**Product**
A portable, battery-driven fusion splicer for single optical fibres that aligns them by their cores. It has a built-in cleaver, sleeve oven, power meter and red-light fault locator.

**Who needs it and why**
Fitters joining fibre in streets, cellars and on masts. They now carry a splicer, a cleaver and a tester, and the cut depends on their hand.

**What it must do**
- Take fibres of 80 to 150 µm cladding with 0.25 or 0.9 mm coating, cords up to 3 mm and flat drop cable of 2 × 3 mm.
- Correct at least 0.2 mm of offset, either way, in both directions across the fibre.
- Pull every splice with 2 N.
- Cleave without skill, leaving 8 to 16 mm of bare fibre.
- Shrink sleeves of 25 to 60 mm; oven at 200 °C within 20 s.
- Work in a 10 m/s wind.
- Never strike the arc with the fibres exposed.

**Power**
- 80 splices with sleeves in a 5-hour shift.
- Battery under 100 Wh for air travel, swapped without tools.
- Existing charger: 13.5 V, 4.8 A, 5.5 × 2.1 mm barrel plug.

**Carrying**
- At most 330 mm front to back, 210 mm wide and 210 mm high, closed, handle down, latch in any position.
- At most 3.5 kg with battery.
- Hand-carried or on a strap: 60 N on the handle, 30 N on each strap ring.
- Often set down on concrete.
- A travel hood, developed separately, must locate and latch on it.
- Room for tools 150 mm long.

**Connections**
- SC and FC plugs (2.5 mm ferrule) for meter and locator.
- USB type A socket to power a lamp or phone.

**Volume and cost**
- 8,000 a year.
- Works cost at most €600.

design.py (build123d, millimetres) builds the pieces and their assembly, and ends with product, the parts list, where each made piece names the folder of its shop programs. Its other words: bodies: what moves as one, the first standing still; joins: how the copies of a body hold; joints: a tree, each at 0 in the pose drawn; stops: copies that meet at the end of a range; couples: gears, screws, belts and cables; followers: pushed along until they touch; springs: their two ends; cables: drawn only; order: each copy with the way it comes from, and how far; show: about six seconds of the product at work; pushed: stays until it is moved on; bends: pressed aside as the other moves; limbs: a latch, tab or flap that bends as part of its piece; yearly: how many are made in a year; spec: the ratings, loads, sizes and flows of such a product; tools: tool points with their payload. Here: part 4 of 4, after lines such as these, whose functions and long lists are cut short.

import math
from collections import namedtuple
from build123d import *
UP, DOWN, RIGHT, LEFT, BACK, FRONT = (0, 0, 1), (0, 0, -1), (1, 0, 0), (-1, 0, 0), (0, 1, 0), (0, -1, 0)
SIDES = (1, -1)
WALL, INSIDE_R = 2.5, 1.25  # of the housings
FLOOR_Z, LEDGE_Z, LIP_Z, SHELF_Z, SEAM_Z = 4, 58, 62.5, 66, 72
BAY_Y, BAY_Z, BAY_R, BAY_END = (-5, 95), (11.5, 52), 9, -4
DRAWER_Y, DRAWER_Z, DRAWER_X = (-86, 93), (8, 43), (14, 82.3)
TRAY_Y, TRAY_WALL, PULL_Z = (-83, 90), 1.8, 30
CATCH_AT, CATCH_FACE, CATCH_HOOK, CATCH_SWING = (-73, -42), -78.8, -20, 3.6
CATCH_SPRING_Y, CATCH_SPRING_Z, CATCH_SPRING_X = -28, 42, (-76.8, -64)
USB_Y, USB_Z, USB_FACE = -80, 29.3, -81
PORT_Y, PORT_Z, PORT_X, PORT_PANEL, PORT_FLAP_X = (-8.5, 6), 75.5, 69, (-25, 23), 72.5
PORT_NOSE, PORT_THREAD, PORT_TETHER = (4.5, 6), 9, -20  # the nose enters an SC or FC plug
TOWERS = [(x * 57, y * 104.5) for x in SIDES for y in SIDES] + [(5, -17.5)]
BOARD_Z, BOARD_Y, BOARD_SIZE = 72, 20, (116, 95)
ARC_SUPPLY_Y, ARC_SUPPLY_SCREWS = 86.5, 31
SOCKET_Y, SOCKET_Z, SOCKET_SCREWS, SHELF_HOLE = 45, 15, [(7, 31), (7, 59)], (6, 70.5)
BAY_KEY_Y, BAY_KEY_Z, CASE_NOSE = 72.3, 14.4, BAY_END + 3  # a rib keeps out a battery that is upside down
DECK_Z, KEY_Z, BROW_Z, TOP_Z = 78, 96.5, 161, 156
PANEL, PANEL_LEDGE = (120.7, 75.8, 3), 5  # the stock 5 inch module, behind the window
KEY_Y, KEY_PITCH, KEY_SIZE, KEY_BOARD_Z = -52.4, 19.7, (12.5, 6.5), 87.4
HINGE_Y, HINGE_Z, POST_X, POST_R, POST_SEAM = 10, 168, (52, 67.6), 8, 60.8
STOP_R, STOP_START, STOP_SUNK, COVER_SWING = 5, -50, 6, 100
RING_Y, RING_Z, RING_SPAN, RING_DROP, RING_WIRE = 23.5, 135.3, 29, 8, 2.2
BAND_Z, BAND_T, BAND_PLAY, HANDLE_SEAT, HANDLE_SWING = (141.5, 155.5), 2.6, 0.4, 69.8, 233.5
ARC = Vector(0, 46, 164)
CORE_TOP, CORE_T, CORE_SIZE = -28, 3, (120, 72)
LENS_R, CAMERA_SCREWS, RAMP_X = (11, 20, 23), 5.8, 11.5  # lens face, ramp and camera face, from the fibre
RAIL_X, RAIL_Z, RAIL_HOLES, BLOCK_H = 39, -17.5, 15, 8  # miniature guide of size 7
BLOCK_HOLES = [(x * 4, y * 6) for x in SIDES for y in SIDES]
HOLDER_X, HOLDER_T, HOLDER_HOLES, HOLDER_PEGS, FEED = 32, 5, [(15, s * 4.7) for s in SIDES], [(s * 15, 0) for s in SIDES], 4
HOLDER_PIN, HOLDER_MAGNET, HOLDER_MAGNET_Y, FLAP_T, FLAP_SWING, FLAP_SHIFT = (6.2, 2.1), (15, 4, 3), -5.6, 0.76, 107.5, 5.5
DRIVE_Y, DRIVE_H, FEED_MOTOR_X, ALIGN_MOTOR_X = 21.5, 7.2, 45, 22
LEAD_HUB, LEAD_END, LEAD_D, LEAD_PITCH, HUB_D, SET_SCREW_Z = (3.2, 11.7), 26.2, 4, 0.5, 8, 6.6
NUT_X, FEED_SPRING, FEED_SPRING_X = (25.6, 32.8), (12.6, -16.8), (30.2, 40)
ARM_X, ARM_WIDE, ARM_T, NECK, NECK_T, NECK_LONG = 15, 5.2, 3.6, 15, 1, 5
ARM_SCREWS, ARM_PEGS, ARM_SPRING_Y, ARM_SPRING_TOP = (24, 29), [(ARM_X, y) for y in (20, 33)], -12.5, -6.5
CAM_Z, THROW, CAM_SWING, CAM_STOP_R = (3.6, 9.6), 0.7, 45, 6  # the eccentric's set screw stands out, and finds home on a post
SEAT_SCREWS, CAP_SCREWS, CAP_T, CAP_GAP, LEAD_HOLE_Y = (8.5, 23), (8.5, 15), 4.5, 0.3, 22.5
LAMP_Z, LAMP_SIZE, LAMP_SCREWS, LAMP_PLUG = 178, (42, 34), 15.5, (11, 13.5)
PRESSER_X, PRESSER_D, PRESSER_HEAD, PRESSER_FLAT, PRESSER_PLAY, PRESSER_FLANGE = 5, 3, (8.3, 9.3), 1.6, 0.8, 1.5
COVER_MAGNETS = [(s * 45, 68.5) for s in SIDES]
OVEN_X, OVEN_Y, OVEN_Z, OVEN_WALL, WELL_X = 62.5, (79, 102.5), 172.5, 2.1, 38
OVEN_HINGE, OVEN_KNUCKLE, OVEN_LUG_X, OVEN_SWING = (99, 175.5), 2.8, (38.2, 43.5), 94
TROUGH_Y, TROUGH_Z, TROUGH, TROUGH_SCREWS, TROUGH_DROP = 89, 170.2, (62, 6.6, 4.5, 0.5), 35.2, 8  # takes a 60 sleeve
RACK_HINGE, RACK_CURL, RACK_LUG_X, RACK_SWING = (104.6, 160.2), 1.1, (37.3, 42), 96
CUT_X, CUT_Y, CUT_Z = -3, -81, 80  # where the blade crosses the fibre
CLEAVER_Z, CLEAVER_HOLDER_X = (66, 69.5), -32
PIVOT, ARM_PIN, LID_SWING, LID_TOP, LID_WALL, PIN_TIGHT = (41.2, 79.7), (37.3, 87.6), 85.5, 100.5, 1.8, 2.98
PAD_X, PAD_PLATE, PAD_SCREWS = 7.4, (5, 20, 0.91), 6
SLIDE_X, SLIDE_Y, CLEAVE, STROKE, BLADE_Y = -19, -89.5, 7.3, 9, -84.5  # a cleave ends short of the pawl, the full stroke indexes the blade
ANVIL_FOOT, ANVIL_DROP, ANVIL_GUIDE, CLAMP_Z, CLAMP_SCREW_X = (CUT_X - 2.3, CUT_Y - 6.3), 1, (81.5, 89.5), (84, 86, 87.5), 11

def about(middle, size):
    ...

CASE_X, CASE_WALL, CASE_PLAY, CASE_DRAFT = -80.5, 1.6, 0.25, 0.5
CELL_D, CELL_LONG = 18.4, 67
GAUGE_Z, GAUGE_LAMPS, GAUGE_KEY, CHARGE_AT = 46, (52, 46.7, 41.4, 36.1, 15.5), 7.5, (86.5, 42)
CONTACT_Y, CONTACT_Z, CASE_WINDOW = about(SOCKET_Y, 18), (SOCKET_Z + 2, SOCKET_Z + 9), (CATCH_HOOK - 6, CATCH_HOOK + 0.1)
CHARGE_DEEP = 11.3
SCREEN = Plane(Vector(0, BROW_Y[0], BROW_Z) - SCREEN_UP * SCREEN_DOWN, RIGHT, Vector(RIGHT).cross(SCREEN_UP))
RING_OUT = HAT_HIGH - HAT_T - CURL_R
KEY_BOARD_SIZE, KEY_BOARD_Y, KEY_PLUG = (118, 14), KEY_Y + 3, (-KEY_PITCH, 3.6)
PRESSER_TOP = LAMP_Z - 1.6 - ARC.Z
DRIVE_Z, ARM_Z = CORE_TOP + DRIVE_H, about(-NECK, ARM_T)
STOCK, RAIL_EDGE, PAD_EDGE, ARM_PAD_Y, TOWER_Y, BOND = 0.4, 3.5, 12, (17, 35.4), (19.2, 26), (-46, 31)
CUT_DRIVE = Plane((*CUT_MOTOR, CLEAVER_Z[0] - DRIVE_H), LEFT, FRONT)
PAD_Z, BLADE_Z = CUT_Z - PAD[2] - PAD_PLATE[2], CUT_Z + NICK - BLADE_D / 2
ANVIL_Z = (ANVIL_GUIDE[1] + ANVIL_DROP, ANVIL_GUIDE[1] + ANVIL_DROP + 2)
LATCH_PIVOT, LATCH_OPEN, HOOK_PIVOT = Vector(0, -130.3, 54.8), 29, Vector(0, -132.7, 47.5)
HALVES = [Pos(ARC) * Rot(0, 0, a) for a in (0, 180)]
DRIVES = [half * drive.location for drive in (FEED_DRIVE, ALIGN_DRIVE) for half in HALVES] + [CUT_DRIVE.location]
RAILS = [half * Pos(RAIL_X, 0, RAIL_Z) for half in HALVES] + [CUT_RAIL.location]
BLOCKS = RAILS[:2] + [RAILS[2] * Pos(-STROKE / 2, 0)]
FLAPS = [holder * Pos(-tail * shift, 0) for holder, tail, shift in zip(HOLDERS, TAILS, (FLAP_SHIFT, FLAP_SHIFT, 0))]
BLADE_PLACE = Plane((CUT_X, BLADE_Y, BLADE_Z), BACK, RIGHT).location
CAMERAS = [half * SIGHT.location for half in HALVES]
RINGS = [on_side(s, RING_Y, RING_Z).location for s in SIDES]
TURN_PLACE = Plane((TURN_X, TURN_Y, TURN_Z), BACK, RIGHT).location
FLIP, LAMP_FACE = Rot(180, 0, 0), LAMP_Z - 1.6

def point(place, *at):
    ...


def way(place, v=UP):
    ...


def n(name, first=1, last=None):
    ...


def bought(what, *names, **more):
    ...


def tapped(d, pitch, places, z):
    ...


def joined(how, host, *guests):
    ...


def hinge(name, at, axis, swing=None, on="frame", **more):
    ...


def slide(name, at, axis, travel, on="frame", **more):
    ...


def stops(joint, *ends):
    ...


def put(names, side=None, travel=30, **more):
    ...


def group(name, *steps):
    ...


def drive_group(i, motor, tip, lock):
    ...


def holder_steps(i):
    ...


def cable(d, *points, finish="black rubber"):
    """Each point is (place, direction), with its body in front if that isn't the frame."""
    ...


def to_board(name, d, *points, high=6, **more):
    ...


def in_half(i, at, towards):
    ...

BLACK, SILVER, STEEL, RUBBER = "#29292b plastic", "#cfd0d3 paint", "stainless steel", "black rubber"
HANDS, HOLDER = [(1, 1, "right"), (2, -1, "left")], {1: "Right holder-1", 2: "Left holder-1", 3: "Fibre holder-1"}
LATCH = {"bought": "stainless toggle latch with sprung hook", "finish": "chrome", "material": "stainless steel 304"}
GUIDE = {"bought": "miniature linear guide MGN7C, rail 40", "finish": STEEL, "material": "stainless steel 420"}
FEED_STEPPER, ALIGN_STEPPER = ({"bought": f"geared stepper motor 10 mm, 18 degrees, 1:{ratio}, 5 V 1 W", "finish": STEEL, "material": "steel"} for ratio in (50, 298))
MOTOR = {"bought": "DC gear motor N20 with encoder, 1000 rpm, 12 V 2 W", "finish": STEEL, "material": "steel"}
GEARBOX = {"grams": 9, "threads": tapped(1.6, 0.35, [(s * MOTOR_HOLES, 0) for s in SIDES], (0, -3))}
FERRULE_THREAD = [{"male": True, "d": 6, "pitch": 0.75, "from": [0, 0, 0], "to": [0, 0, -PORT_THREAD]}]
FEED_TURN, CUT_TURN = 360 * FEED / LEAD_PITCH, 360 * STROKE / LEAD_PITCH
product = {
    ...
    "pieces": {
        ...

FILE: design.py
        **bought("grooved pin ISO 8745 2 x 24", "Holder pin", finish=STEEL, material="steel", grams=0.6),
        **bought("grooved pin ISO 8745 2 x 8", "Spring pin", finish=STEEL, material="steel", grams=0.2),
        **bought("ISO2338 3x26", "Lid pin", finish=STEEL),
        **bought("ISO2338 2x10", "Rack pin", finish=STEEL),
        **bought("ISO2338 2x6", "Link pin", finish=STEEL),
        **bought("MAGNET 4x2", "Magnet", "Bin magnet", "Arm magnet"),
        **bought("neodymium block magnet 15 x 4 x 3, N45, magnetised across the 3", "Holder magnet", finish="steel", material="neodymium", grams=1.4),
        **bought("samarium-cobalt magnet 4 x 2, rated 300 C", "Oven magnet", finish="steel", material="samarium-cobalt", grams=0.2),
        **bought("neodymium block magnet 10 x 5 x 4, magnetised across the 5, rated 150 C", "Lid magnet", finish="#222222 paint", material="neodymium", grams=1.5),
        **bought("ball stud 6.4, M2.5", "Ball stud", finish="chrome", material="steel", grams=1, threads=[{"male": True, "d": 2.5, "pitch": 0.45, "from": [0, 0, 0], "to": [0, 0, -2.5]}]),
        **{name: {**LATCH, "grams": grams} for name, grams in (("Latch base", 6), ("Latch lever", 10), ("Latch hook", 14))},
        "Guide rail": {**GUIDE, "grams": 9}, "Guide block": {**GUIDE, "grams": 8, "threads": tapped(2, 0.4, BLOCK_HOLES, (BLOCK_H, BLOCK_H - 2.5))},
        "Feed stepper": {**FEED_STEPPER, **GEARBOX}, "Feed stepper shaft": {**FEED_STEPPER, "grams": 1},  # 0.5 um a step, 0.5 mm a second
        "Align stepper": {**ALIGN_STEPPER, **GEARBOX}, "Align stepper shaft": {**ALIGN_STEPPER, "grams": 1},  # 0.2 um a half step at the groove
        "Cleaver motor": {**MOTOR, **GEARBOX}, "Cleaver motor shaft": {**MOTOR, "grams": 1},
        **bought("autofocus microscope camera, 3.3 V 0.5 W", "Camera", finish="black plastic", material="aluminium", grams=18,
                 threads=tapped(1.6, 0.35, [(s * CAMERA_SCREWS, 0) for s in SIDES], (-LENS_R[2], -LENS_R[2] - 4.5))),
        **bought("carbide cleaver blade 20 x 5 x 1.6 with a ratchet of 24 teeth", "Blade", finish="steel", material="tungsten carbide", grams=5),
        **bought("zirconia V-groove block with lead-in, for 80 to 150 um fibre", "V-groove", finish="#3556c8 plastic", material="ceramic", grams=1),
        **bought("alumina insulating tube for a 10 kV lead, 2.1 x 2.85", "Lead sleeve", finish="white plastic", material="ceramic", grams=0.1),
        **bought("tungsten splicer electrode 2 mm with terminal", "Electrode", finish=STEEL, material="tungsten", grams=1),
        **bought("spring-loaded high-voltage contact 4.2 x 4 x 6, 1 mm stroke", "Electrode contact", finish="brass", material="brass", grams=0.5),
        **bought("ring terminal M2", "Bonding lug", finish="zinc steel", material="copper", grams=0.13),
        **bought("potted arc supply module, 9 to 13 V 12 W in, 6 kV strike, regulated 5 to 20 mA with set-point input and current monitor", "Arc supply", finish="black plastic", material="resin", grams=60),
        **bought("5 inch TFT display 800 x 480 with backlight driver, 3.3 V 1.5 W", "Screen", finish="#1c1c1e paint", material="glass", grams=65),
        **bought("toughened smoked cover glass 127 x 75 x 0.9", "Cover glass", finish="#1c1c1e paint", material="glass", grams=21),
        **bought("polyimide foil heater 12 V 36 W with thermistor, thermal fuse and a silicone adhesive rated 260 C", "Heater", finish="#b8772c plastic", material="polyimide", grams=0.6),

        **bought("omnipolar Hall switch 3.3 V, 2 mT, rated 150 C", "Hall switch", finish="black plastic", material="epoxy", grams=0.1),
        **bought("unipolar open-drain Hall switch 3.3 V, 15 mT", "Cover switch", finish="black plastic", material="epoxy", grams=0.1),  # lets go at a gap of 3
        **bought("lithium pack 3S3P of 18650 cells, 11.1 V 7.8 Ah, with protection board and thermistor", "Cell pack", finish="#2f62b5 plastic", material="lithium cells", grams=430),
        **bought("synchronous 3S charger and gauge module on an aluminium plate, 13.5 V in, 2.5 A out, with thermal foldback, five lamps and a key", "Charge gauge",
                 finish="#b4b4b6 plastic", material="aluminium", grams=14),  # full in 3.5 hours; its 1.3 W warm it by 26 K
        **bought("DC socket 5.5 x 2.1, 5 A", "Charge socket", finish="black plastic", material="PBT", grams=1),
        **bought("battery contact plate, 4 poles, 6 A", "Battery contacts", finish="brass", material="brass", grams=1),
        **bought("spring-pin battery connector, 4 poles, 6 A, 3 mm stroke", "Battery socket", finish="black plastic", material="PBT", grams=4),
        **bought("snap-in USB 2.0 type A socket", "USB socket", finish=STEEL, material="steel", grams=2),
        **bought("InGaAs photodiode with a 20 dB filter in a 2.5 mm ferrule receptacle", "Meter port", finish=STEEL, material="steel", grams=3, threads=FERRULE_THREAD),
        **bought("650 nm laser diode 15 mW in a 2.5 mm ferrule receptacle", "Locator port", finish=STEEL, material="steel", grams=3, threads=FERRULE_THREAD),
    },
    "bodies": {
        "frame": ["Tub-1"],
        "wind cover": ["Wind cover-1", "Cover strip-1", "Lamp board-1", "Presser guide-1", *n("Lamp screw", 1, 2), *n("Magnet", 1, 2), *n("Stop pin", 1, 2)],
        **{f"{hand} presser": [f"Presser-{i}"] for i, _, hand in HANDS},
        **{f"{hand} feed": [f"Carriage-{i}", f"Lead nut-{i}", f"Guide block-{i}", HOLDER[i], f"Holder pin-{i}", f"Holder magnet-{i}", *n("Block screw", 4 * i - 3, 4 * i),
                            *n("Holder screw", 2 * i - 1, 2 * i)] for i, _, hand in HANDS},
        **{f"{hand} feed screw": [f"Feed stepper shaft-{i}", f"Lead screw-{i}", f"Set screw-{i}"] for i, _, hand in HANDS},
        **{f"{hand} eccentric": [f"Align stepper shaft-{i}", f"Eccentric-{i}", f"Home screw-{i}"] for i, _, hand in HANDS},
        **{f"{hand} holder lid": [f"Holder lid-{i}", f"Clamp pad-{i}"] for i, _, hand in HANDS + [(3, 0, "cleaver")]},
        **{f"{hand} ring": [f"D-ring-{i}"] for i, _, hand in HANDS},
        "oven lid": ["Oven lid-1", "Right clamp-1", "Left clamp-1", *n("Link pin", 1, 4), *n("Lid magnet", 1, 2), *n("Oven pad", 1, 2), *n("Oven magnet", 1, 2)],
        "cooling rack": ["Cooling rack-1"],
        "cleaver lid": ["Cleaver lid-1", "Clamp arm-1", "Arm screw-1", *n("Arm magnet", 1, 4), "Lid pin-2", "Ball stud-1", *n("Pad", 3, 4)],
        "anvil": ["Anvil-1"],
        "blade": ["Blade slider-1", "Lead nut-3", "Blade axle-1", "Blade washer-1", "Axle screw-1", "Guide block-3", *n("Slider screw", 1, 4)],
        "blade index": ["Blade-1"],
        "blade screw": ["Cleaver motor shaft-1", "Lead screw-3", "Set screw-3"],
        "battery": ["Battery case-1", "Battery face-1", "Cell pack-1", "Charge gauge-1", "Charge socket-1", "Battery contacts-1"],
        "release": ["Battery catch-1"], "drawer": ["Drawer-1"], "turn button": ["Turn button-1"], "handle": ["Handle-1"],
        "latch lever": ["Latch lever-1"], "latch hook": ["Latch hook-1"],
    },
    "joins": [
        *joined("glue", "Shell-1", "Screen-1", "Cover glass-1", *n("Deck pad", 1, 2), "Magnet-3", "Cover switch-1"),
        *joined("press", "Shell-1", *n("Insert", 1, 4)),  # the knurled inserts are melted in
        *joined("glue", "Wind cover-1", "Cover strip-1", *n("Magnet", 1, 2)),
        *joined("snap", "Tub-1", "USB socket-1", *n("Right bumper", 1, 2), *n("Left bumper", 1, 2)),
        ["USB flap-1", "USB socket-1", "press"], ["Port flap-1", "Meter port-1", "press"], ["Port flap-1", "Locator port-1", "press"],  # pulled off by hand, they hang on their stalks
        *joined("glue", "Battery case-1", "Cell pack-1", "Battery contacts-1"), ["Battery face-1", "Battery case-1", "weld"],
        ["Charge gauge-1", "Battery face-1", "glue"], ["Charge socket-1", "Battery face-1", "glue"],
        *joined("press", "Main base-1", *n("Spring pin", 1, 2)),
        # the two V-grooves are bonded together, on one gauge wire that is stretched through both holders
        *[j for i in (1, 2) for j in ([f"V-groove-{i}", f"Flexure-{i}", "glue"], *joined("glue", f"Electrode seat-{i}", f"Lead sleeve-{i}", f"Electrode contact-{i}"),
                                      *joined("press", f"Electrode seat-{i}", *n("Cap insert", 2 * i - 1, 2 * i)))],
        *[j for i in HOLDER for j in ([f"Holder magnet-{i}", HOLDER[i], "glue"], [f"Holder pin-{i}", HOLDER[i], "press"], [f"Clamp pad-{i}", f"Holder lid-{i}", "glue"])],
        ["Heater-1", "Trough-1", "glue"],
        *joined("glue", "Oven body-1", "Hall switch-1", *n("Oven magnet", 3, 4)), *joined("press", "Oven body-1", *n("Rack pin", 1, 2)),
        *joined("glue", "Oven lid-1", *n("Link pin", 1, 4), *n("Lid magnet", 1, 2)),
        *[j for i, _, hand in HANDS for j in joined("glue", f"{hand.title()} clamp-1", f"Oven pad-{i}", f"Oven magnet-{i}", *n("Link pin", 2 * i - 1, 2 * i))],
        ["Pad-1", "Pad plate-1", "glue"], ["Pad-2", "Pad plate-2", "glue"], *joined("glue", "Clamp arm-1", *n("Pad", 3, 4), *n("Arm magnet", 1, 4)),
        ["Lid pin-1", "Cleaver base-1", "press"], ["Lid pin-2", "Cleaver lid-1", "press"], *joined("glue", "Cleaver base-1", "Hall switch-2", "Bin magnet-2"),
        ["Bin magnet-1", "Scrap bin-1", "glue"], ["Bin magnet-1", "Bin magnet-2", "magnet"],
    ],
    "joints": [
        hinge("wind cover", (0, HINGE_Y, HINGE_Z), RIGHT, [0, COVER_SWING]),  # a magnet holds it shut; its skirt has no gasket
        # the steppers find home on their stops, without optical switches, and the 2 N proof pull is set by counted steps
        *[j for i, s, hand in HANDS for j in (
            hinge(f"{hand} feed screw", DRIVES[i - 1].position, way(DRIVES[i - 1]), [-FEED_TURN, 0]),
            slide(f"{hand} feed", RAILS[i - 1].position, (-s, 0, 0), [0, FEED]),
            hinge(f"{hand} eccentric", DRIVES[i + 1].position, way(DRIVES[i + 1]), [-CAM_SWING, CAM_SWING]),
            slide(f"{hand} presser", point(HALVES[i - 1], PRESSER_X, 0, 5), UP, [-PRESSER_PLAY, PRESSER_PLAY], "wind cover"),
            hinge(f"{hand} holder lid", point(FLAPS[i - 1], 0, *HOLDER_PIN), LEFT, [0, FLAP_SWING], f"{hand} feed", after={"wind cover": COVER_SWING}),
            hinge(f"{hand} ring", point(RINGS[i - 1], 0, -RING_DROP, RING_OUT), (0, -s, 0), slack=True))],
        hinge("cooling rack", (0, *RACK_HINGE), LEFT, [0, RACK_SWING]),  # past centre at both ends, it lies on its stops
        hinge("oven lid", (0, *OVEN_HINGE), LEFT, [0, OVEN_SWING], after={"cooling rack": RACK_SWING}),
        hinge("cleaver lid", (PIVOT[0], CUT_Y, PIVOT[1]), BACK, [0, LID_SWING]),
        hinge("cleaver holder lid", point(FLAPS[2], 0, *HOLDER_PIN), LEFT, [0, FLAP_SWING]),
        hinge("blade screw", DRIVES[4].position, way(DRIVES[4]), [0, CUT_TURN]),
        slide("blade", BLOCKS[2].position, BACK, [0, STROKE]),
        hinge("blade index", BLADE_PLACE.position, LEFT, on="blade", holds_by=["Blade washer-1", "Blade-1"]),
        slide("anvil", (*ANVIL_FOOT, CLAMP_Z[1]), UP, [-ANVIL_DROP, 0.5], "cleaver lid"),
        hinge("release", (*CATCH_AT, CATCH_SPRING_Z), DOWN, [0, CATCH_SWING]),
        slide("battery", (CASE_X, SOCKET_Y, sum(BAY_Z) / 2), LEFT, [0, 85], comes_out=True, after={"release": CATCH_SWING}),
        hinge("turn button", TURN_PLACE.position, RIGHT, holds_by=["Wave washer-1", "Turn button-1"]),
        slide("drawer", (DRAWER_X[1], 0, PULL_Z), RIGHT, [0, 72], comes_out=True, after={"turn button": 180}),
        hinge("handle", (0, HINGE_Y, HINGE_Z), RIGHT, [-0.5, HANDLE_SWING], holds_by="hand"),  # it swings freely, and lies on the shell by its weight
        hinge("latch lever", LATCH_PIVOT, LEFT, [-LATCH_OPEN, 75], holds_by=["Latch lever-1", "Latch base-1"]),  # by its tight rivets
        hinge("latch hook", HOOK_PIVOT, LEFT, on="latch lever", slack=True),
    ],
    "stops": [
        *stops("wind cover", (0, "Wind cover-1", "Shell-1"), (COVER_SWING, "Stop pin-1", "Shell-1")),
        *[stop for i, _, hand in HANDS for stop in (
            *stops(f"{hand} feed", (0, f"Carriage-{i}", "Main base-1"), (FEED, f"Carriage-{i}", "Main base-1")),
            *stops(f"{hand} eccentric", *((s * CAM_SWING, f"Home screw-{i}", "Main base-1") for s in SIDES)),
            *stops(f"{hand} presser", (-PRESSER_PLAY, f"Presser-{i}", "Presser guide-1"), (PRESSER_PLAY, f"Presser-{i}", "Lamp board-1")))],
        *[stop for i, _, hand in HANDS + [(3, 0, "cleaver")] for stop in stops(f"{hand} holder lid", (FLAP_SWING, f"Holder lid-{i}", HOLDER[i]))],
        *stops("oven lid", (0, "Oven lid-1", "Oven body-1"), (OVEN_SWING, "Right clamp-1", "Oven body-1")),
        *stops("cooling rack", (0, "Cooling rack-1", "Oven lid-1"), (RACK_SWING, "Cooling rack-1", "Oven body-1")),
        *stops("cleaver lid", (LID_SWING, "Cleaver lid-1", "Shell-1")),
        *stops("blade", (0, "Blade slider-1", "Cleaver base-1"), (STROKE, "Blade slider-1", "Cleaver base-1")),
        *stops("anvil", (-ANVIL_DROP, "Anvil-1", "Clamp arm-1"), (0.5, "Anvil-1", "Cleaver lid-1")),
        *stops("release", (0, "Battery catch-1", "Tub-1"), (CATCH_SWING, "Battery catch-1", "Tub-1")),
        *stops("battery", (0, "Battery case-1", "Floor-1")), *stops("drawer", (0, "Drawer-1", "Floor-1")),
        *stops("handle", (-0.5, "Handle-1", "Shell-1"), (HANDLE_SWING, "Handle-1", "Shell-1")), *stops("latch lever", (-LATCH_OPEN, "Latch lever-1", "Tub-1")),
    ],
    "couples": [*[{"follows": f"{hand} feed", "drive": f"{hand} feed screw", "ratio": -LEAD_PITCH / 360, "between": [f"Lead nut-{i}", f"Lead screw-{i}"]} for i, _, hand in HANDS],
                {"follows": "blade", "drive": "blade screw", "ratio": LEAD_PITCH / 360, "between": ["Lead nut-3", "Lead screw-3"]}],
    "limbs": [{"name": f"{hand} groove", "of": f"Flexure-{i}", "box": [[0, -DRIVE_Y - 4, ARM_Z[0] - 1], [20, NECK, 0]], "at": point(HALVES[i - 1], ARM_X, NECK, -NECK),
               "axis": (-s, 0, 0), "range": [-1, 1], "with": [f"V-groove-{i}"]} for i, s, hand in HANDS],
    "bends": [["Pawl-1", "Blade-1"]],
    "followers": [*[{"joint": f"{hand} groove", "between": [f"{hand} groove", f"Eccentric-{i}"], "toward": -1} for i, _, hand in HANDS],
                  *[{"joint": f"{hand} presser", "between": [f"Presser-{i}", f"V-groove-{i}"], "toward": -1} for i, _, hand in HANDS],
                  {"joint": "anvil", "between": ["Anvil-1", "Blade slider-1"], "toward": -1}, {"joint": "blade index", "between": ["Blade-1", "Pawl-1"], "pushed": True}],
    "springs": [*[spring for i, _, hand in HANDS for spring in (
        {"copy": f"Feed spring-{i}", "from": [f"{hand} feed", point(HALVES[i - 1], FEED_SPRING_X[0], *FEED_SPRING)], "to": ["frame", point(HALVES[i - 1], FEED_SPRING_X[1], *FEED_SPRING)]},
        {"copy": f"Presser spring-{i}", "from": [f"{hand} presser", point(HALVES[i - 1], PRESSER_X, 0, PRESSER_HEAD[1])], "to": ["wind cover", point(HALVES[i - 1], PRESSER_X, 0, PRESSER_TOP)]},
        {"copy": f"Arm spring-{i}", "from": [f"{hand} groove", point(HALVES[i - 1], ARM_X, ARM_SPRING_Y, ARM_Z[1])], "to": ["frame", point(HALVES[i - 1], ARM_X, ARM_SPRING_Y, ARM_SPRING_TOP)]})],
        {"copy": "Catch spring-1", "from": ["release", (CATCH_SPRING_X[0], CATCH_SPRING_Y, CATCH_SPRING_Z)], "to": ["frame", (CATCH_SPRING_X[1], CATCH_SPRING_Y, CATCH_SPRING_Z)]},
        {"copy": "Anvil spring-1", "from": ["anvil", (*ANVIL_FOOT, ANVIL_Z[1])], "to": ["cleaver lid", (*ANVIL_FOOT, LID_TOP - LID_WALL)]}],
    "cables": [  # but for the leads of arc, lamps, cells and chassis, each has two or more cores
        *[cable(1.6, ("battery", (x, y, 44), RIGHT), ("battery", (BAY_END - CASE_WALL - CELL_LONG, y - 4, 40), RIGHT)) for x, y in ((CASE_X + 3, 50), (CASE_X + 3, 20))],
        cable(2, ("battery", (CASE_X - WALL + CHARGE_DEEP, *CHARGE_AT), RIGHT), ("battery", (-68, 84.5, 46), UP), ("battery", (-73, 79, 48), LEFT), ("battery", (CASE_X + 3, 75, 46), LEFT)),
        cable(2, ("battery", (BAY_END - CASE_WALL, SOCKET_Y, sum(CONTACT_Z) / 2), RIGHT), ("battery", (CASE_NOSE - CASE_WALL, SOCKET_Y, sum(CONTACT_Z) / 2), RIGHT), finish="#c8282d rubber"),
        to_board("battery", 3.5, ((8, SOCKET_Y + 6, SOCKET_Z + 9), UP), ((*SHELF_HOLE, LEDGE_Z), UP), ((*SHELF_HOLE, 84), UP), high=11, finish="#c8282d rubber"),
        to_board("USB", 2.5, ((-65, USB_Y, USB_Z), RIGHT), ((-49, -42, LEDGE_Z), UP), ((-49, -38, 78), (0, 1, 2))),

        *[to_board(name, 2.5, ((PORT_X - PORT_THREAD, y, PORT_Z + 2), LEFT), ((51, y, 84), (-1, 0, 1))) for name, y in zip(("meter", "locator"), PORT_Y)],
        to_board("screen", 3, (SCREEN.from_local_coords((0, -15, -WALL - PANEL[2])), -SCREEN.z_dir), high=2, finish="#b8772c plastic"),
        to_board("keys", 2.5, ((KEY_PLUG[0], KEY_BOARD_Y + 6.5, KEY_BOARD_Z + 3), BACK)),
        *[to_board("lamps", 1, ("wind cover", (x, ARC.Y - 16.5, LAMP_FACE - 1.5), FRONT), ("wind cover", (x - 0.4, 19, 163.5), DOWN), ((x - 0.6, 18.8, 162), (0, -1, -5)),
                   ((x - 0.6, 18.6, 152.5), (0, -1, -2)), ((x + 9, 4, 136), DOWN), ((x + 14, 26, 110), DOWN)) for x in about(LAMP_PLUG[0], 1)],  # the bight under the base pays out as the cover opens
        to_board("chassis", 1.6, (ARC + (BOND[0], BOND[1] + 4, CORE_TOP + 0.25), BACK), (ARC + (BOND[0], 40, -36), DOWN), high=8, finish="#3f8f3a rubber"),
        to_board("wind cover", 2.5, ((*COVER_MAGNETS[1], TOP_Z - WALL - 1.5), DOWN), ((-50, 87, 136), DOWN), ((-20, 62, 104), (2, -1, -1))),
        to_board("oven lid", 2.5, ((WELL_X - 3, OVEN_Y[0] + 3, OVEN_Z - 3.5), DOWN), ((20, 84, TOP_Z + 4), LEFT), ((2, TROUGH_Y + 1.5, TOP_Z), DOWN), ((16, 88, 133), DOWN)),
        to_board("cleaver lid", 2.5, ((CUT_X + PAD_X, CUT_Y + 11.6, PAD_Z - 3.2), (0, 1, -2)), ((CUT_X + PAD_X, CUT_Y + 17, CLEAVER_Z[1] + 2), BACK), ((16, -42, 76), (0, 2, 1))),
        *[to_board(name, 2, ((x, TROUGH_Y, TROUGH_Z - 1.6), DOWN), ((x, TROUGH_Y - 1, TOP_Z), DOWN), ((x + 22, 87, 133), DOWN)) for name, x in (("heater", 1), ("thermistor", -1.5))],
        to_board("arc", 2.5, ((-10, ARC_SUPPLY_Y - 13, BOARD_Z + 16), FRONT)),
        *[c for i, s, hand in HANDS for c in (
            to_board(f"{hand} feed", 2, in_half(i, (FEED_MOTOR_X + 18, DRIVE_Y, DRIVE_Z - 5), DOWN), in_half(i, (FEED_MOTOR_X + 18, DRIVE_Y, -45), DOWN)),
            to_board(f"{hand} eccentric", 2, in_half(i, (ALIGN_MOTOR_X + 19.5, -DRIVE_Y, DRIVE_Z), RIGHT), in_half(i, (46, -32, -23), FRONT), in_half(i, (46, -40, -33), DOWN)),
            to_board(("rear camera", "front camera")[i - 1], 2.5, (point(CAMERAS[i - 1], 0, 0, -58), DOWN), high=2, finish="#b8772c plastic"),
            cable(2, in_half(i, (0, LEAD_HOLE_Y, -2.2), DOWN), in_half(i, (0, LEAD_HOLE_Y, -8), DOWN), in_half(i, (0, 28, -11), BACK), in_half(i, (13, 40, -30), DOWN),
                  ((s * 18, ARC_SUPPLY_Y, BOARD_Z + 20), DOWN), finish="white rubber"))],
        to_board("cleaver motor", 2, (CUT_DRIVE.from_local_coords((0, 0, -27)) + (0, 0, 5), UP), ((-38, -33.5, 78), (0, 1, 2))),
    ],
    "spec": {
        "size": [None, None, 185],  # lugs and open latch stand beyond the tub and its bumpers
        "grams": 3090,
        "volts": 11.1, "watts": 45, "hot": {"Heater-1": 200},
        "mates": [["USB socket-1", "USB type A"], ["Charge socket-1", "barrel 5.5 x 2.1"], ["Meter port-1", "ferrule 2.5"], ["Locator port-1", "ferrule 2.5"]],
        "swap": {"pull": LEFT, "grip": "Battery face-1", "release": "release", "tools": False},
        "work": [{"drive": "right feed screw", "by": "motor", "out": "right feed", "travel": FEED, "newtons": 2, "rated": 12},
                 {"drive": "blade screw", "by": "motor", "out": "blade", "travel": STROKE, "newtons": 2, "rated": 15}],
        "loads": [{"on": "Handle-1", "newtons": 60, "way": BACK}, *[{"on": f"D-ring-{i}", "newtons": 30, "way": DOWN} for i in (1, 2)]],
    },
    "order": [
        *[drive_group(i, [f"Feed stepper-{i}", f"Feed stepper shaft-{i}"], f"Lead screw-{i}", f"Set screw-{i}") for i in (1, 2)],
        *[drive_group(i + 2, [f"Align stepper-{i}", f"Align stepper shaft-{i}"], f"Eccentric-{i}", f"Home screw-{i}") for i in (1, 2)],
        drive_group(5, ["Cleaver motor-1", "Cleaver motor shaft-1"], "Lead screw-3", "Set screw-3"),
        *[group(f"carriage {i}", put(f"Carriage-{i}"), put(f"Lead nut-{i}", DOWN)) for i in (1, 2)],
        group("core", put("Main base-1"), put("Bonding lug-1", UP), put("Bonding screw-1", UP), *[step for i, s, _ in HANDS for step in (
            put(f"Camera-{i}", -way(CAMERAS[i - 1])), put(n("Camera screw", 2 * i - 1, 2 * i), way(CAMERAS[i - 1]), 15))], *[step for i, s, _ in HANDS for step in (
                put([f"Guide rail-{i}", f"Guide block-{i}"], UP), put(n("Rail screw", 2 * i - 1, 2 * i), UP), put(f"@drive {i + 2}", UP), put(n("Bracket screw", 2 * i + 3, 2 * i + 4), UP),
                put(f"Flexure-{i}", UP), put(n("Flexure screw", 2 * i - 1, 2 * i), UP), put(f"Arm spring-{i}", UP), put(f"Spring screw-{i}", UP),
                put(f"@carriage {i}", UP), put(n("Block screw", 4 * i - 3, 4 * i), UP), put(f"Feed spring-{i}", (0, s, 0)), put(f"Spring pin-{i}", (s, 0, 0)),
                put(f"@drive {i}", (s, 0, 0), 45), put(n("Bracket screw", 2 * i - 1, 2 * i), UP))]),
        group("slider", put("Blade slider-1"), put("Lead nut-3", UP), put("Blade-1", RIGHT), put("Blade washer-1", RIGHT), put("Blade axle-1", RIGHT), put("Axle screw-1", UP)),
        group("cleaver", put("Cleaver base-1"), put(["Guide rail-3", "Guide block-3"], DOWN), put(n("Rail screw", 5, 6), DOWN, aside={"Guide block-3": (0, STROKE / 2, 0)}),
              put("@slider", DOWN), put(n("Slider screw", 1, 4), DOWN),
              put("@drive 5", BACK, 45), put(n("Bracket screw", 9, 10), DOWN), put(n("Pad plate", 1, 2), UP), put(n("Pad screw", 1, 4), UP), put(n("Pad", 1, 2), UP),
              put("Pawl-1", DOWN), put("Pawl screw-1", DOWN), put(["Hall switch-2", "Bin magnet-2"], UP)),
        group("bin", put("Scrap bin-1"), put("Bin magnet-1", DOWN)),
        group("cleaver lid", put("Cleaver lid-1"), put("Ball stud-1", UP), put("Anvil spring-1", DOWN), put("Anvil-1", DOWN), put("Clamp arm-1", DOWN), put("Lid pin-2", FRONT),
              put("Arm screw-1", DOWN), put([*n("Pad", 3, 4), *n("Arm magnet", 1, 4)], DOWN)),
        group("trough", put("Trough-1"), put("Heater-1", DOWN)),
        *[group(f"{hand} clamp", put(f"{hand.title()} clamp-1"), put([f"Oven pad-{i}", f"Oven magnet-{i}"], DOWN)) for i, _, hand in HANDS],
        group("oven lid", put("Oven lid-1"), put(n("Lid magnet", 1, 2), UP), *[put(what, (s, 0, 0)) for i, s, hand in HANDS for what in (n("Link pin", 2 * i - 1, 2 * i), f"@{hand} clamp")]),
        group("pressers", put("Presser guide-1"), put(n("Presser", 1, 2), UP), put(n("Presser spring", 1, 2), UP), put("Lamp board-1", UP)),
        group("wind cover", put("Wind cover-1"), put("Cover strip-1", (0, -1, 1)), put(n("Magnet", 1, 2), DOWN), put("@pressers", DOWN), put(n("Lamp screw", 1, 2), DOWN)),
        *[group(f"seat {i}", put(f"Electrode seat-{i}"), put([*n("Cap insert", 2 * i - 1, 2 * i), f"Lead sleeve-{i}"], UP), put(f"Electrode contact-{i}", UP)) for i in (1, 2)],
        group("top", put("Shell-1"), put(["Insert-1", "Insert-4"], LEFT), put(["Insert-2", "Insert-3"], RIGHT), put("Screen-1", path=[-SCREEN.z_dir * 6, (0, 0, -100)]), put("Cover glass-1", SCREEN.z_dir),
              put([*n("Key", 1, 5), "Power key-1", "Cover switch-1"], DOWN, 100), put("Key board-1", DOWN), put(n("Key screw", 1, 3), DOWN), put([*n("Deck pad", 1, 2), "Magnet-3"], UP),
              put("@cleaver", DOWN, 40), put(n("Cleaver screw", 1, 3), DOWN), put("Deck screw-1", UP), *holder_steps(3), put("@bin", UP), put("@cleaver lid", UP), put("Lid pin-1", FRONT, 50),
              put("@core", DOWN, 110), put(n("Base screw", 1, 4), DOWN, 90), *holder_steps(1), *holder_steps(2), put(n("V-groove", 1, 2), UP),
              put("@seat 1", UP), put("@seat 2", UP), put(n("Seat screw", 1, 4), UP), put(n("Electrode", 1, 2), UP), put(n("Electrode cap", 1, 2), UP), put(n("Cap screw", 1, 4), UP),
              put("Oven body-1", UP), put(n("Oven screw", 1, 2), UP), put(["Hall switch-1", *n("Oven magnet", 3, 4)], UP), put("@trough", UP), put(n("Trough screw", 1, 2), UP),
              put("@oven lid", UP), put("Oven pivot-1", RIGHT, 40), put("Oven pivot-2", LEFT, 40), put("Cooling rack-1", UP), put("Rack pin-1", RIGHT), put("Rack pin-2", LEFT),
              put("Hinge plate-1", UP), put(n("Top screw", 1, 2), UP), put("@wind cover", UP, 40),
              *[step for i, s, _ in HANDS for step in (put(f"Hinge screw-{i}", (-s, 0, 0), 28), put(f"Stop pin-{i}", (s, 0, 0)))]),
        group("floor", put("Floor-1"), put("Battery socket-1", UP), put(n("Socket screw", 1, 2), UP), put("Ejector leaf-1", UP), put("Ejector screw-1", UP, 45)),
        group("battery face", put("Battery face-1"), put("Charge gauge-1", RIGHT), put("Charge socket-1", LEFT)),
        group("battery", put("Battery case-1"), put("Battery contacts-1", RIGHT), put("Cell pack-1", LEFT, 80), put("@battery face", LEFT)),
        *[group(f"ring {i}", put(f"Ring bracket-{i}"), put(f"D-ring-{i}", path=[way(RINGS[i - 1], (0, 2.4, 0)), way(RINGS[i - 1], (0, 0, -8))])) for i in (1, 2)],
        put("Tub-1"), put("@battery", LEFT, 90), put("Battery catch-1", DOWN, 50, turn={"at": (*CATCH_AT, 0), "axis": DOWN, "angle": CATCH_SWING - 0.4}),
        put("Catch spring-1", DOWN, 50), put("Washer-2", DOWN), put("Catch screw-1", DOWN, 40), put("USB socket-1", LEFT),
        put(["Meter port-1", "Locator port-1"], RIGHT), put(n("Port nut", 1, 2), LEFT, 20), put(["Main board-1", "Arc supply-1"], UP), put(n("Board screw", 1, 6), UP),
        put("@top", UP, 60), put(n("Shell screw", 1, 4), DOWN, 70), put("@floor", DOWN, 70), put(n("Floor screw", 1, len(TOWERS)), DOWN, 75),
        put(["Right bumper-1", "Left bumper-1"], FRONT), put(["Right bumper-2", "Left bumper-2"], BACK), put(n("Bumper screw", 1, 4), DOWN),
        *[step for i, s, hand in HANDS for out in [way(RINGS[i - 1])] for step in (
            put(f"{hand.title()} plate-1", out), put(n("Plate screw", 4 * i - 3, 4 * i), out), put(f"@ring {i}", out), put(n("Ring screw", 2 * i - 1, 2 * i), out))],
        put("Handle-1", UP, 60), put("Handle screw-1", RIGHT), put("Handle screw-2", LEFT),
        put(["Latch base-1", "Latch lever-1", "Latch hook-1"], FRONT), put(n("Latch screw", 1, 2), FRONT, 45), put("Port flap-1", RIGHT), put("USB flap-1", LEFT),
        put("Drawer-1", RIGHT, 80), put("Turn button-1", RIGHT), put("Wave washer-1", RIGHT), put("Washer-1", RIGHT), put("Button screw-1", RIGHT),
    ],
    "show": [
        {"move": {"blade screw": 360 * CLEAVE / LEAD_PITCH}, "seconds": 0.8},
        {"move": {"cleaver lid": LID_SWING, "wind cover": COVER_SWING, "cooling rack": RACK_SWING}, "seconds": 1.2},
        {"move": {"blade screw": 0, "cleaver holder lid": FLAP_SWING, "right holder lid": FLAP_SWING, "left holder lid": FLAP_SWING}, "seconds": 0.8},
        {"move": {"right holder lid": 0, "left holder lid": 0}, "seconds": 0.7},
        {"move": {"right feed screw": -FEED_TURN, "left feed screw": -FEED_TURN, "right eccentric": CAM_SWING / 2, "left eccentric": CAM_SWING / 2}, "seconds": 1},
        {"move": {"wind cover": 0}, "seconds": 0.9},
        {"light": True, "seconds": 0.5},
        {"move": {"oven lid": OVEN_SWING}, "seconds": 0.9},
    ],
}
